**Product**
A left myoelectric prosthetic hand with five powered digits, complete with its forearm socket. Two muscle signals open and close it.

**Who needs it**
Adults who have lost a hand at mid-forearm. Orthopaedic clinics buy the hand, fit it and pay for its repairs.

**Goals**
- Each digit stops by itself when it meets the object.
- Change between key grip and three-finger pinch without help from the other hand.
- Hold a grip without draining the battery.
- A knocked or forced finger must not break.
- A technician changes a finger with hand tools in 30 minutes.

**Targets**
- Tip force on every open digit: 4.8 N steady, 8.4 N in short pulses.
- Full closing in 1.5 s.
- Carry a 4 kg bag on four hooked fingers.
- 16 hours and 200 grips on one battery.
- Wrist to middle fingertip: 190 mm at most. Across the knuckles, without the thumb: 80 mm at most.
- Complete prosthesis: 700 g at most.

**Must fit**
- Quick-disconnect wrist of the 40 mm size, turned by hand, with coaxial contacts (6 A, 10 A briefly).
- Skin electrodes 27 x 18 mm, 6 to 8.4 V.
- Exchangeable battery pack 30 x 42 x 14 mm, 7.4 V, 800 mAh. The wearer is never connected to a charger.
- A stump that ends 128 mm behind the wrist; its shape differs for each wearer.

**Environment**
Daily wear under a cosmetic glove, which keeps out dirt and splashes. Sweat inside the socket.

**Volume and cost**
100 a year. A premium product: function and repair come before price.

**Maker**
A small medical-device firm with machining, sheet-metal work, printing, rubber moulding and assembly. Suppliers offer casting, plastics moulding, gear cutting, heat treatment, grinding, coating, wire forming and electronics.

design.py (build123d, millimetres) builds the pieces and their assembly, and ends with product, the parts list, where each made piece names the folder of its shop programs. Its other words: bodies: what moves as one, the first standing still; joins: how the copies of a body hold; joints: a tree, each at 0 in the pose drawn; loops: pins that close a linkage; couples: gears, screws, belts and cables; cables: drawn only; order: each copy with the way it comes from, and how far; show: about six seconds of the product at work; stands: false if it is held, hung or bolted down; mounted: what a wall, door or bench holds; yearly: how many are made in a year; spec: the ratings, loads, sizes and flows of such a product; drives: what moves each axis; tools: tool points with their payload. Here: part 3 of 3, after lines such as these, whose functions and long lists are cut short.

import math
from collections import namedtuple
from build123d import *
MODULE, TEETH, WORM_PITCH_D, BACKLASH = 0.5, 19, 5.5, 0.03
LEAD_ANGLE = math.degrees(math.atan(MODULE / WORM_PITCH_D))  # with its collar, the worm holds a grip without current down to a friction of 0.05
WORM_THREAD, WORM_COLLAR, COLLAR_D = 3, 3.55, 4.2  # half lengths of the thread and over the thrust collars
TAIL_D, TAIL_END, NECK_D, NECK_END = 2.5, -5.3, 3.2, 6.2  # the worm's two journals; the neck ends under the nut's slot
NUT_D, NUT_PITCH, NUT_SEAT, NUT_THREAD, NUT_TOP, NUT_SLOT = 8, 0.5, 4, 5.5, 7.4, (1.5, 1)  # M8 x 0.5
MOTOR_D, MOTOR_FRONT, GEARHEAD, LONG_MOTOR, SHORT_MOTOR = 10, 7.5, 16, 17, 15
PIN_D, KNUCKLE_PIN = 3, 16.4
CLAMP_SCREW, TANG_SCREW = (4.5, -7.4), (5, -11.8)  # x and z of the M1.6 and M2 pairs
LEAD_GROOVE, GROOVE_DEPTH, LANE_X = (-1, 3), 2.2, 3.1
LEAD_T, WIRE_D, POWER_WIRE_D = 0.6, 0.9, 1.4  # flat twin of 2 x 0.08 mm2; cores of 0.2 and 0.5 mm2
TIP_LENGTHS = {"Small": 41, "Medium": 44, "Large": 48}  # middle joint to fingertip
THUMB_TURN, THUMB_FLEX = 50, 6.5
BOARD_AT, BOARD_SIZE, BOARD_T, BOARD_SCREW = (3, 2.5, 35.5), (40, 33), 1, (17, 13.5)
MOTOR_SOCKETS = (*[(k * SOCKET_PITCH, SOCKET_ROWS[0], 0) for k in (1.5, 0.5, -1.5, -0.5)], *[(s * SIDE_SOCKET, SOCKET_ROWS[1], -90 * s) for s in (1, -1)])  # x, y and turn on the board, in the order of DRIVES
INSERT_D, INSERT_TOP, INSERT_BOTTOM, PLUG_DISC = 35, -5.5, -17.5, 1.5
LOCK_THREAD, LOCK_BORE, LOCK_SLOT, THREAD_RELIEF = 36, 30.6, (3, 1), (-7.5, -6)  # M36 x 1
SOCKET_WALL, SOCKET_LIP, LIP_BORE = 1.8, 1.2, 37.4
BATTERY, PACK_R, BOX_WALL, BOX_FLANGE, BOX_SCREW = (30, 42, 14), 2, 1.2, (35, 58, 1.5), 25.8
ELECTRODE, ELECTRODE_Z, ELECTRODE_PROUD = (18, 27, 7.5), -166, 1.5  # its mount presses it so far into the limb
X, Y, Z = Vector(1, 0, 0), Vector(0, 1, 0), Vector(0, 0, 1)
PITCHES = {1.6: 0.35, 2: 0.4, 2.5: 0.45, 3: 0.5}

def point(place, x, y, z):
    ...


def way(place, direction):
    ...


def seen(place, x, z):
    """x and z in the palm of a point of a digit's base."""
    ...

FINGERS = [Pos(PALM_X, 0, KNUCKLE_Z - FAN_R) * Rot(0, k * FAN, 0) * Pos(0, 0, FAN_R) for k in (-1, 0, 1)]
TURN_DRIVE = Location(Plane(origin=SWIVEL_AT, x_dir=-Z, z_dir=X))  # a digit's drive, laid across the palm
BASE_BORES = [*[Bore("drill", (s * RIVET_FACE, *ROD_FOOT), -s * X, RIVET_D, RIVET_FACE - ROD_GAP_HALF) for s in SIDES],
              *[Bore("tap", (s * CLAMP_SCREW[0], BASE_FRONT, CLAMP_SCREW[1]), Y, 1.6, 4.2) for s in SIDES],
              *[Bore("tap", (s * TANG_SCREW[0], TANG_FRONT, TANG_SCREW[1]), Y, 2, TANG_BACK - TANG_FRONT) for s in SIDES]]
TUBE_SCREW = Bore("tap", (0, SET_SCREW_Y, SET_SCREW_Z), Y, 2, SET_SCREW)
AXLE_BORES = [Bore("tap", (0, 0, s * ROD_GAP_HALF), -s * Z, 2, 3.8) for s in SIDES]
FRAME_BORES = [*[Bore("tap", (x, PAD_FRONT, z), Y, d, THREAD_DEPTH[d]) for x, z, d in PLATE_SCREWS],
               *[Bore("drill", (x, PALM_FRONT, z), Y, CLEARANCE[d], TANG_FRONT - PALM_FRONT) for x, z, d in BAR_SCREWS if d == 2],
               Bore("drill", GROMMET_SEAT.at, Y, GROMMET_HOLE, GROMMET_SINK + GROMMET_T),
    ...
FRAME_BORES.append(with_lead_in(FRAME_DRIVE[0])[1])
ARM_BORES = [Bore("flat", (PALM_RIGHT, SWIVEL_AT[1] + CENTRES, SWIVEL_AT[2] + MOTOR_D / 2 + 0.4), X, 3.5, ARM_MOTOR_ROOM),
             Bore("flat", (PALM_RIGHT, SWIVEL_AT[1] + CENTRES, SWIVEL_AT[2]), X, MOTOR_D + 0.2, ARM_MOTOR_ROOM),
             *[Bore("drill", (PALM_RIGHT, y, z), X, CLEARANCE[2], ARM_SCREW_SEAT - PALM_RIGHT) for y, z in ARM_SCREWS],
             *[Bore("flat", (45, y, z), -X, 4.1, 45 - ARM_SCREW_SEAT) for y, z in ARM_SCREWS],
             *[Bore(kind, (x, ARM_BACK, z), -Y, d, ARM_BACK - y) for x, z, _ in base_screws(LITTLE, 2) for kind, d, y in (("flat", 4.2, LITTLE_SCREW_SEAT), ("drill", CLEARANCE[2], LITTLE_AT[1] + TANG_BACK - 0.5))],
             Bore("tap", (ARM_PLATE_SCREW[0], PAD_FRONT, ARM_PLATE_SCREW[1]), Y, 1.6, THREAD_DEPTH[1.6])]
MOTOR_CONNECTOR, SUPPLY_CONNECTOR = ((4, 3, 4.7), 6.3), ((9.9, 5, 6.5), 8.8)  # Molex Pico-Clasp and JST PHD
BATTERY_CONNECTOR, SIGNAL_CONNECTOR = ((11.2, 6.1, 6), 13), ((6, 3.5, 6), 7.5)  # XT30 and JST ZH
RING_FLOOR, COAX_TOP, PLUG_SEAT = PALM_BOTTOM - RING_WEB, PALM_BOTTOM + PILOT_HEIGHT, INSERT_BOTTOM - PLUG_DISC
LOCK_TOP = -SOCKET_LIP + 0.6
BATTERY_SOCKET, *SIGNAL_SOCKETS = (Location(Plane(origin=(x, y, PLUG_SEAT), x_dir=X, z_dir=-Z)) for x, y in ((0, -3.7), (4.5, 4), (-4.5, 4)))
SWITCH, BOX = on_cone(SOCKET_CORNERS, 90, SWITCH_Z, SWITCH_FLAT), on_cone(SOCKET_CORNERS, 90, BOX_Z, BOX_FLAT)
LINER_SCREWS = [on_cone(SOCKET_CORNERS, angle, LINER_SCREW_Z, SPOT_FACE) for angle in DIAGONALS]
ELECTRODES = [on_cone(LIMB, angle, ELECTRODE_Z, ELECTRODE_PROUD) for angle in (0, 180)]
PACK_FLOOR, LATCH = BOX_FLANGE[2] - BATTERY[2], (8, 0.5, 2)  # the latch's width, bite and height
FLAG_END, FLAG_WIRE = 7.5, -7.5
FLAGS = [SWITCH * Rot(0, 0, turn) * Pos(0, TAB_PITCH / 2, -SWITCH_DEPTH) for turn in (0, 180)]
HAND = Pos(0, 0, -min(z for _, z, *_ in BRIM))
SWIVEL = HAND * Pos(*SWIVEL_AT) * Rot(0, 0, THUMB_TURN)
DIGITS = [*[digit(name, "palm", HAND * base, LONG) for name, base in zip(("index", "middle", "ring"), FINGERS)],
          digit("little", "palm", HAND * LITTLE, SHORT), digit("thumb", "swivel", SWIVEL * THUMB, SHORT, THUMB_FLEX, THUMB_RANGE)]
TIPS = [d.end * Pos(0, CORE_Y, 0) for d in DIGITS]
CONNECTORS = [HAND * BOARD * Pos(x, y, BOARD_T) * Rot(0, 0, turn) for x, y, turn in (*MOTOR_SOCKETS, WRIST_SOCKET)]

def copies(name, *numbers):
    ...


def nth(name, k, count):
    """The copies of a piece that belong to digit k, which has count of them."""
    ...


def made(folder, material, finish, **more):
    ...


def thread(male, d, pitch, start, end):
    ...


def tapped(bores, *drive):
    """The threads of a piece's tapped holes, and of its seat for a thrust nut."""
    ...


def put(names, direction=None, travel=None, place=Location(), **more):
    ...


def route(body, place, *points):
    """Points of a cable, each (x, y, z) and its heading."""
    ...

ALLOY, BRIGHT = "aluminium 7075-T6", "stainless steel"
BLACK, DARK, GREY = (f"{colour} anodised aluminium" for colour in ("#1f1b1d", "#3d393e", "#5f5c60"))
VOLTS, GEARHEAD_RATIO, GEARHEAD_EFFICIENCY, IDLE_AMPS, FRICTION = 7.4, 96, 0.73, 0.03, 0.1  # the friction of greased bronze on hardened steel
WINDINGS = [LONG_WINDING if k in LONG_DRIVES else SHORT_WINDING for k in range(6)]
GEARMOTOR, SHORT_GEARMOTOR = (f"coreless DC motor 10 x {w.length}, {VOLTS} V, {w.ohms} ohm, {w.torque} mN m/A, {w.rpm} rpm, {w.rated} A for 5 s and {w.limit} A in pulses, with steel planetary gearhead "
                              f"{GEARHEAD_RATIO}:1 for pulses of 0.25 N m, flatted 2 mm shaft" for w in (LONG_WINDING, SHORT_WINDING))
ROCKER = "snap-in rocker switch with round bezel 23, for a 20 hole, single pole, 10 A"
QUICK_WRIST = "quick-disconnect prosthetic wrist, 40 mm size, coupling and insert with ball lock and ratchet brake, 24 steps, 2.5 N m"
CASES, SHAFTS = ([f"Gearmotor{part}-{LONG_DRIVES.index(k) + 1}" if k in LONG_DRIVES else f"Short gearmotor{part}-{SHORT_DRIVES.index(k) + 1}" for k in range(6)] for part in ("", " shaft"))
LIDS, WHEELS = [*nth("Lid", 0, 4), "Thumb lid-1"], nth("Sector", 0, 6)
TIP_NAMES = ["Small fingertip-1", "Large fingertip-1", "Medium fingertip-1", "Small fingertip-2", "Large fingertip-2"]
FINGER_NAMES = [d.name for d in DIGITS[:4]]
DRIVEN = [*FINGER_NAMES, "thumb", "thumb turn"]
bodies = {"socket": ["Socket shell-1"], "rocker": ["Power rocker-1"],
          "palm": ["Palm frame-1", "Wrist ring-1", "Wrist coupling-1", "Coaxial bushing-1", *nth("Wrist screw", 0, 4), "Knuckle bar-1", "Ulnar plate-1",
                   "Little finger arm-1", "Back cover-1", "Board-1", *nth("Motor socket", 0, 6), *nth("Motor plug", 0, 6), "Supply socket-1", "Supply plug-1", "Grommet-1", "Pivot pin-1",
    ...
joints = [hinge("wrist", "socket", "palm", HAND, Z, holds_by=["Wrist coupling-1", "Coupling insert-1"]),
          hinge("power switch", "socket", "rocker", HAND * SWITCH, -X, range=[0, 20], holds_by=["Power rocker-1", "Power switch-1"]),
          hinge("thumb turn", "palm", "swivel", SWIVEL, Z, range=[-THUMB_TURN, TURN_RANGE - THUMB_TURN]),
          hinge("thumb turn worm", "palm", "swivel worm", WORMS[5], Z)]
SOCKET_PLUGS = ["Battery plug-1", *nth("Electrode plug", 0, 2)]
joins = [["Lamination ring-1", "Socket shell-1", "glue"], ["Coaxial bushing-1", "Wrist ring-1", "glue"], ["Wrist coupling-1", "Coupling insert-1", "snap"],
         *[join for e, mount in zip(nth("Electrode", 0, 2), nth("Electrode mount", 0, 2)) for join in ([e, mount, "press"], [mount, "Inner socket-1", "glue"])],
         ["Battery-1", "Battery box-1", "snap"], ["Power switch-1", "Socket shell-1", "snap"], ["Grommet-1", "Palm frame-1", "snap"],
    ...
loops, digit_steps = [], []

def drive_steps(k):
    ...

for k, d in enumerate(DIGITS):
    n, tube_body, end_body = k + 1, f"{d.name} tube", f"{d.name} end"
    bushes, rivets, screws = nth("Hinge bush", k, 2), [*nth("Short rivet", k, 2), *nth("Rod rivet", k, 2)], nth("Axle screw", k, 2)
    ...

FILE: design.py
order = [*digit_steps,
         {"group": "swivel", "steps": [put("Thumb swivel-1"), put("Sector-6", X, 15, SWIVEL), put("Swivel hub-1", Z, 18), put("@thumb", Z, 12, DIGITS[4].base), put("Thumb clamp-1", -Y, 10, DIGITS[4].base),
                                       put([*copies("Tang screw", 7, 8), *copies("Clamp screw", 7, 8)], -Y, 12, DIGITS[4].base)]},
         {"group": "board", "steps": [put("Board-1"), put([*nth("Motor socket", 0, 6), "Supply socket-1"], Y, 10)]},
         {"group": "wrist", "steps": [put("Wrist ring-1"), put("Coaxial bushing-1", Z, 25), put("Wrist coupling-1", -Z, 20)]},
         {"group": "hand", "steps": [put("Palm frame-1"), put("Grommet-1", -Y, 10), *drive_steps(5), put("@swivel", -Y, 30), put("Pivot pin-1", -Z, 30),
                                     *[put(f"@{d.name}", Z, 12, d.base) for d in DIGITS[:3]], put("Knuckle bar-1", -Y, 15), put([*nth("Tang screw", 0, 6), *nth("Clamp screw", 0, 6)], -Y, 12),
                                     put("Little finger arm-1", X, 15), put(nth("Arm screw", 0, 2), X, 20), {"put": ["@little"], "path": [way(DIGITS[3].base, Z * 7), [20, 0, 0]]}, put(copies("Tang screw", 9, 10), Y, 20),
                                     put("Ulnar plate-1", -Y, 15), put([*copies("Clamp screw", 9, 10, 11, 12), *nth("Plate screw", 0, 2), "Heel screw-1"], -Y, 10),
                                     put("@wrist", -Z, 10), put(nth("Wrist screw", 0, 4), -Z, 40),
                                     put("@board", Y, 25), put(nth("Board screw", 0, 4), Y, 20), put([*nth("Motor plug", 0, 6), "Supply plug-1"], Y, 20),
                                     put("Back cover-1", Y, 15), put(nth("Cover screw", 0, 2), Y, 10)]},
         *[{"group": f"electrode {n}", "steps": [put(f"Electrode mount-{n}"), put(f"Electrode-{n}", Z, 10, p)]} for n, p in enumerate(ELECTRODES, 1)],
         {"group": "liner", "steps": [put("Inner socket-1"), *[{"put": [f"@electrode {n}"], "path": [way(p, -Z * 22), [0, 0, -130]]} for n, p in enumerate(ELECTRODES, 1)]]},
         {"group": "switch", "steps": [put(["Power switch-1", "Power rocker-1"]), put(nth("Flag receptacle", 0, 2), -Z, 10, SWITCH)]},
         {"group": "plug", "steps": [put("Coaxial plug-1"), put(SOCKET_PLUGS, -Z, 10)]},  # the three leads are drawn out through the wrist's opening and plugged there
         put("Socket shell-1"), {"put": ["Lamination ring-1"], "path": [[0, 0, -30], [0, -2.5, 0], [0, 0, -180]]},
         put("Battery box-1", Z, 20, BOX), put(copies("Socket screw", 5, 6), Z, 10, BOX), put("@switch", Z, 30, SWITCH),
         put("@liner", -Z, 90), *[put(f"Socket screw-{k + 1}", Z, 10, p) for k, p in enumerate(LINER_SCREWS)],
         put("@plug", Z, 35), put("Coupling insert-1", Z, 30), put("Lock ring-1", Z, 15), put("@hand", Z, 25), put("Battery-1", Z, 20, BOX)]


def into_plug(k, dx=0, dy=0):
    return route("palm", CONNECTORS[k], ((dx, dy, (SUPPLY_CONNECTOR if k == 6 else MOTOR_CONNECTOR)[1]), -Z))


def digit_lead(k):
    """From the motor's terminals down the keel, through the lane behind the hub's shield and into the groove in the base; silicone holds it in keel and groove.
    Open, its slack lies in a wide bow in the lane; as the digit shuts, it winds this on the hub's drum, never tighter than 2.3."""
    d = DIGITS[k]
    rear = MOTOR_FRONT + GEARHEAD + WINDINGS[k].length
    return [*route(f"{d.name} tube", d.tube, ((0.5, 1.9, rear - 2.5), -Z), ((1.7, 2.3, 16), -Z), ((1.7, 2.4, 10), (0.1, 0, -1)), ((2.9, 1.7, 5.6), (0.2, 0, -1))),
            *route(d.on, d.base, ((LANE_X, 2.9, 3.2), (0, 1, -1)), ((LANE_X, 4.1, 0.8), -Z), ((LANE_X, 4.15, -2.7), -Z), ((LANE_X, 1.6, -5.25), -Y), ((2.7, -3, -5), (-0.3, -1, -0.15)), ((2, -4.7, -7.6), (-0.2, 0, -1)))]


def finger_lead(k):
    x = seen(FINGERS[k], 1, TANG_SCREW[1])[0]
    over = (x + BOARD_AT[0] - MOTOR_SOCKETS[k][0]) / 2
    return [*digit_lead(k), *route("palm", HAND, ((x, -4.7, 60), -Z), ((x, -1.5, 57), Y), ((x, 8, 57), Y), ((over, 13.5, 52.5), -Z)), *into_plug(k)]


LITTLE_LEAD = [*digit_lead(3), *route("palm", HAND, ((36.8, -12.8, 38.5), (-0.2, 0, -1)), ((32, -12.8, 35), -X), ((25, -12.6, 35.3), -X), ((21.3, -8, 38), Y), ((21.3, 2, 39.5), Y), ((21, 9, 39.8), Y), ((17.5, 12.7, 40.7), -X), ((9.5, 13.5, 44.5), (-1, 0, 1))), *into_plug(3)]
# The thumb's lead lies close round the swivel's lug, and slides in the grommet from a loop inside the palm.
THUMB_LEAD = [*digit_lead(4), *route("swivel", SWIVEL, ((-11.8, 1.4, 4), (1, 0, -0.25)), ((-7, 1.4, 6.4), (0.1, 0.1, 1))),
              *route("palm", HAND, ((-8.6, -14.6, 37.8), (-0.25, 1, 0.45)), ((-11.5, -9.5, 39), (-0.6, 1, 0)), ((-12.8, -5, 39), Y), ((-12.8, -3, 39), Y), ((-10, -0.7, 39), X), ((-6, -0.7, 41.7), Z),
                     ((-10.5, -0.7, 44.4), -X), ((-15.6, -0.7, 41.3), (-0.2, 0, -1)), ((-15.8, 2.5, 38.6), Y), ((-15.4, 8.5, 37.5), Y), ((-12.8, 12.4, 35.8), (1, 0, -0.6))), *into_plug(4)]
TURN_LEAD = [*route("palm", HAND, ((33, -7.5, 32.6), -X), ((25, -7.2, 34.4), (-1, 0.2, 0.2)), ((21.3, -3, 35.3), Y), ((21, 9, 35.3), Y), ((18.5, 12.4, 34.7), -X)), *into_plug(5)]
WRIST_WIRES = [(colour, [*route("palm", HAND, ((0.8 * x, 0.6 + 0.7 * row, COAX_TOP), Z), ((x, 4.6, 20.5 - 0.7 * row), Y), ((x, 12.3, 20.8 - row), Y), ((x, 16.2 + 0.7 * row, 24.6), Z)), *into_plug(6, -x, row)])
               for row, colours in ((-1, ("white", "red", "red", "red")), (1, ("yellow", "black", "black", "black"))) for colour, x in zip(colours, (3, 1, -1, -3))]


def battery_plug(dx):
    return route("socket", HAND * BATTERY_SOCKET, ((dx, 0, BATTERY_CONNECTOR[1]), Z))


def battery_box(dx):
    return route("socket", HAND * BOX, ((dx, 14, PACK_FLOOR - BOX_WALL), Z))


def flag_receptacle(k):
    return route("socket", HAND * FLAGS[k], ((FLAG_END, 0, FLAG_WIRE), -X))


def electrode_lead(s, place, socket):
    return [*route("socket", HAND * place, ((0, ELECTRODE[1] / 2, ELECTRODE[2] - 1.5), Y)),
            *route("socket", HAND, ((s * 26, 0, -85), (-s * 0.1, 0, 1)), ((s * 25, -4, -80), -Y), ((s * 24.5, -8, -85), -Z), ((s * 24.5, -8, -112), -Z), ((s * 23, -12, -117), (-s * 0.4, -1, 0)), ((s * 20.5, -15, -112), Z),
                   ((s * 19, -3, -52), Z), ((s * 15, 2, -37), (-s * 0.7, 0.1, 1))), *route("socket", HAND * socket, ((0, 0, SIGNAL_CONNECTOR[1]), -Z))]


# Each lead to the coaxial plug has a loop, so that the plug comes 20 out of the wrist's opening; unplugged there, the inner socket comes away with its electrodes.
POWER_WIRES = [("red", [*battery_plug(2.5), *route("socket", HAND, ((3, -9, -50), -Z), ((4, -11, -72), -Z), ((10, -10, -78), X), ((16, -7, -72), Z), ((15.5, 1, -55), Z)), *flag_receptacle(1)]),
               ("red", [*route("socket", HAND * FLAGS[0], ((FLAG_END, 0, FLAG_WIRE), X)), *route("socket", HAND, ((-14.5, 1, -47), -Z), ((-8, 0, -70), -Z)), *battery_box(8)]),
               ("black", [*battery_plug(-2.5), *route("socket", HAND, ((-3, -9, -50), -Z), ((-3, -12, -100), -Z), ((2, -7, -107), (1, 1, 0)), ((8, 0, -100), Z), ((8, 0, -85), Z)), *battery_box(-8)])]
TIP_FORCE, PULSED_FORCE = 4.8, 8.4
opened = {name: 0 for name in FINGER_NAMES}


def rating(winding):
    """A drive at its joint, less the friction of mesh, collar, journals and pin. Through the rods the open middle finger's tip has a lever of 149, so its two forces ask 0.72 and 1.25 N m."""
    mesh = WORM_PITCH_D / 2 * math.tan(math.radians(LEAD_ANGLE) + math.atan(FRICTION / math.cos(math.radians(20))))
    bearings = FRICTION * ((COLLAR_D + NECK_D) + 0.42 * (TAIL_D + NECK_D)) / 4  # the journals carry 0.42 of the thrust
    gain = GEARHEAD_RATIO * GEARHEAD_EFFICIENCY * (MODULE * TEETH - FRICTION * PIN_D) / 2 / (mesh + bearings)
    rated, peak = (round((amps - IDLE_AMPS) * winding.torque * gain / 1000, 2) for amps in (winding.rated, winding.limit))
    return {"rated": rated, "peak": peak, "speed": round(6 * winding.rpm / GEARHEAD_RATIO / TEETH)}


product = {
    "name": "Myoelectric prosthetic hand",
    "yearly": 100,
    "pieces": {
        "Socket shell": made("socket_shell", "PETG", "#d3aea6 plastic"),
        "Inner socket": made("inner_socket", "PETG", "#e6d8cc plastic"),
        "Lamination ring": made("lamination_ring", "aluminium 6061-T6", "aluminium", threads=[thread(False, LOCK_THREAD, 1, (0, 0, -SOCKET_LIP), (0, 0, THREAD_RELIEF[1]))]),
        "Lock ring": made("lock_ring", "aluminium 6061-T6", "aluminium", threads=[thread(True, LOCK_THREAD, 1, (0, 0, LOCK_TOP), (0, 0, INSERT_TOP))]),
        "Wrist ring": made("wrist_ring", "aluminium 6061-T6", "gold"),  # anodised and dyed gold
        "Palm frame": made("palm_frame", ALLOY, DARK, **tapped(FRAME_BORES, TURN_DRIVE)),
        "Knuckle bar": made("knuckle_bar", ALLOY, GREY),
        "Ulnar plate": made("ulnar_plate", ALLOY, BLACK),
        "Thumb clamp": made("thumb_clamp", ALLOY, BLACK),
        "Back cover": made("back_cover", "aluminium 5052-H32", DARK),
        "Little finger arm": made("little_finger_arm", ALLOY, BLACK, **tapped(ARM_BORES)),
        "Thumb swivel": made("thumb_swivel", ALLOY, "aluminium"),
        "Board": made("board", "FR4", "green plastic"),
        "Finger base": made("finger_base", ALLOY, BLACK, **tapped(BASE_BORES)),
        **{name: made(name.lower().replace(" ", "_"), ALLOY, BLACK, **tapped([TUBE_SCREW], Location())) for name in ("Finger tube", "Little tube", "Thumb tube")},
        "End segment": made("end_segment", ALLOY, BLACK),
        "Lid": made("lid", "acetal (POM)", "black plastic"),
        "Thumb lid": made("thumb_lid", "acetal (POM)", "black plastic"),
        **{f"{size} fingertip": made(f"{size.lower()}_fingertip", "silicone", "#3b3534 rubber") for size in TIP_LENGTHS},
        "Worm": made("worm", "stainless steel 420", BRIGHT),
        "Sector": made("sector", "phosphor bronze", "bronze"),
        "Wheel guard": made("wheel_guard", ALLOY, BLACK),
        "Sector hub": made("sector_hub", "stainless steel 420", BRIGHT),
        "Swivel hub": made("swivel_hub", "stainless steel 420", "ground steel"),
        "Middle sleeve": made("middle_sleeve", "phosphor bronze", "bronze"),
        "Worm guide": made("worm_guide", "phosphor bronze", "bronze"),
        "Thrust nut": made("thrust_nut", "phosphor bronze", "bronze", threads=[thread(True, NUT_D, NUT_PITCH, (0, 0, NUT_THREAD), (0, 0, NUT_TOP))]),
        "Middle axle": made("middle_axle", "stainless steel 303", BRIGHT, **tapped(AXLE_BORES)),
        "Knuckle pin": made("knuckle_pin", "stainless steel 420", "ground steel"),
        "Pivot pin": made("pivot_pin", "stainless steel 420", "ground steel"),
        "Rod rivet": made("rod_rivet", "stainless steel 304", BRIGHT, set=True),
        "Short rivet": made("short_rivet", "stainless steel 304", BRIGHT, set=True),
        "Rod": made("rod", "spring steel", "nickel"),
        "Short rod": made("short_rod", "spring steel", "nickel"),
        "Gearmotor": {"bought": GEARMOTOR, "material": "steel", "finish": "nickel", "grams": 13.5},
        "Gearmotor shaft": {"bought": GEARMOTOR, "material": "hardened steel", "finish": "ground steel", "grams": 0.2},
        "Short gearmotor": {"bought": SHORT_GEARMOTOR, "material": "steel", "finish": "nickel", "grams": 12},
        "Short gearmotor shaft": {"bought": SHORT_GEARMOTOR, "material": "hardened steel", "finish": "ground steel", "grams": 0.2},
        "Hinge bush": {"bought": "flanged plain bush 3 x 4.5 x 2, flange 7.5, plastic", "material": "filled pa6 with solid lubricant", "finish": "dark grey plastic", "grams": 0.05},
        "Grommet": {"bought": "rubber grommet for a 5 mm hole, 5 x 3, 1.5 mm panel", "material": "rubber", "finish": "black rubber", "grams": 0.18},
        "Wrist coupling": {"bought": QUICK_WRIST, "material": "hard-anodised aluminium with steel balls and springs", "finish": "aluminium", "grams": 26},
        "Coupling insert": {"bought": QUICK_WRIST, "material": "stainless steel", "finish": BRIGHT, "grams": 24},
        "Coaxial bushing": {"bought": "coaxial wrist bushing, 4 sliding contacts, 6 A and 10 A for short times, with eight-core lead", "material": "PBT with gilt contacts", "finish": "white plastic", "grams": 3},
        "Coaxial plug": {"bought": "coaxial wrist plug, 4 rings, 6 A and 10 A for short times, with one XT30 and two JST ZH sockets", "material": "PBT with gilt contacts", "finish": "black plastic", "grams": 7},
        "Battery": {"bought": "exchangeable lithium polymer pack 2S in a sealed case, 7.4 V, 800 mAh, 15 C, with 10 A protection and balancing board and thermistor, for its desk charger",
                    "material": "lithium polymer in ABS", "finish": "#d3aea6 plastic", "grams": 36},
        "Battery box": {"bought": "flush mounting box for the exchangeable pack, with sprung latches, keyed contacts for 10 A and two leads", "material": "ABS", "finish": "#c39c94 plastic", "grams": 6},
        "Electrode": {"bought": "active myoelectric skin electrode 27 x 18, 6 to 8.4 V, 1 mA, sealed, with three-core lead", "material": "ABS with titanium contacts", "finish": "grey plastic", "grams": 4.5},
        "Electrode mount": {"bought": "elastic suspension for a 27 x 18 electrode", "material": "polyurethane rubber", "finish": "grey rubber", "grams": 0.6},
        "Power switch": {"bought": ROCKER, "material": "pa6", "finish": "black plastic", "grams": 4.1},
        "Power rocker": {"bought": ROCKER, "material": "pc", "finish": "black plastic", "grams": 1.6},
        "Flag receptacle": {"bought": "insulated flag receptacle 4.8 x 0.8, 10 A", "material": "tinned brass in pa6", "finish": "red plastic", "grams": 0.5},
        "Battery plug": {"bought": "XT30 plug, keyed, 15 A", "material": "pa6", "finish": "yellow plastic", "grams": 0.9},
        "Electrode plug": {"bought": "JST ZH 3-way 1 A crimp housing, keyed", "material": "pa6", "finish": "ivory plastic", "grams": 0.1},

        **{f"{use} {part}": {"bought": f"{kind} {what}", "material": "pa6", "finish": "ivory plastic", "grams": grams}
           for use, kind, grams in (("Motor", "Molex Pico-Clasp 2-way 2 A", 0.06), ("Supply", "JST PHD 8-way 3 A", 0.4)) for part, what in (("socket", "header, upright"), ("plug", "crimp housing, keyed"))},
        **{name: {"bought": size, "finish": BRIGHT} for name, size in (
            ("Axle screw", "ISO10642 M2x5"), ("Clamp screw", "ISO7045 M1.6x5"), ("Tang screw", "ISO7045 M2x8"), ("Plate screw", "ISO7045 M2x5"), ("Heel screw", "ISO7045 M3x6"), ("Board screw", "ISO7045 M2x4"),
            ("Arm screw", "ISO4762 M2x10"), ("Wrist screw", "ISO4762 M2.5x10"), ("Socket screw", "TAPPING 2.2x6.5"))},
        "Motor screw": {"bought": "ISO4026 M2x3", "finish": "blackened steel"},
        "Cover screw": {"bought": "countersunk screw ISO 7046 M1.6 x 5, cross recess", "material": "stainless steel A2", "finish": "blackened steel", "grams": 0.1,
                        "threads": [thread(True, 1.6, PITCHES[1.6], (0, 0, -0.8), (0, 0, -5))]},
    },
    "bodies": bodies, "joints": joints, "joins": joins, "loops": loops, "order": order,
    "couples": [{"follows": f"{name} worm", "drive": name, "ratio": TEETH, "between": [f"Worm-{k + 1}", WHEELS[k]]} for k, name in enumerate(DRIVEN)],
    # A grip is closed with pulsed current and then held by the worms, without any.
    "drives": [{"joint": name, "by": [CASES[k], SHAFTS[k]], **rating(WINDINGS[k])} for k, name in enumerate(DRIVEN)],
    "tools": [{"on": name, "at": point(place, 0, 0, TIP_LENGTHS[name.split()[0]] - 4), "payload_kg": round(TIP_FORCE / 9.81, 2)} for name, place in zip(TIP_NAMES, TIPS)],
    # Supply: the pack gives 7.4 V and 10 A at most. It is charged off the arm, so no charger can reach the wearer.
    #   VBAT, 7.4 V: battery box, rocker switch (it cuts all drives), XT30 plug, coaxial plug and bushing, supply plug J7 (three 3 A contacts for each pole), 6.3 A slow fuse, six bridges.
    #   The five digits draw 4.5 A in a grip and 7.7 A in its pulses; the thumb is turned between grips. The electrodes take 1 mA each at the coaxial plug.
    #   +3V3, 20 mA: MCP1703 on the board, for the STM32G031; it opens the hand before it shuts down on a flat pack.
    # Motors: each has a bridge of four MOSFETs with a UCC27524 gate driver, a 2 A plug and one twin lead. Stalled, they would draw 2 A or 1.4 A; the controller holds them to 1.6 A or 1.25 A
    #   by the bridge's shunt, which is also their only sensor: index J1 and U2, middle J2 and U3, ring J3 and U4, little J4 and U5, thumb J5 and U6, thumb turn J6 and U7. The worms hold without brakes.
    # Electrodes: one plugged three-core lead each to the coaxial plug, then the white and yellow wires to two inputs of the controller.
    "cables": [*[{"d": LEAD_T, "finish": "#8a4518 plastic", "through": lead} for lead in (*map(finger_lead, range(3)), LITTLE_LEAD, TURN_LEAD)], {"d": LEAD_T, "finish": "black plastic", "through": THUMB_LEAD},
               *[{"d": d, "finish": f"{colour} plastic", "through": wire} for d, wires in ((WIRE_D, WRIST_WIRES), (POWER_WIRE_D, POWER_WIRES)) for colour, wire in wires],
               *[{"d": WIRE_D, "finish": "grey plastic", "through": electrode_lead(*ends)} for ends in zip((1, -1), ELECTRODES, SIGNAL_SOCKETS)]],
    "show": [{"move": {"thumb turn": 84 - THUMB_TURN}, "seconds": 0.5},
             {"move": {"index": 43, "middle": 42, "ring": 95, "little": 95, "thumb": 32 - THUMB_FLEX}, "seconds": 1.1},  # three-finger pinch
             {"move": {**opened, "thumb": -THUMB_FLEX}, "seconds": 1.1},
             {"move": {"index": 60, "middle": 80, "ring": 90, "little": 95, "thumb turn": 10 - THUMB_TURN, "wrist": 45}, "seconds": 1.1},
             {"move": {"thumb": 46 - THUMB_FLEX}, "seconds": 0.6},  # key grip
             {"move": {"thumb": 0}, "seconds": 0.5},
             {"move": {**opened, "thumb turn": 0, "wrist": 0}, "seconds": 1.1}],
    "stands": False, "mounted": ["Inner socket-1"],  # on the wearer's forearm
    # The mass is an estimate: 350 g for the hand and 200 g for socket, battery and electrodes.
    "spec": {"grams": 550, "volts": VOLTS, "loads": [{"on": TIP_NAMES[1], "newtons": PULSED_FORCE, "way": [0, 1, 0]}, {"joint": "middle", "newton_metres": 1.4}]},
}
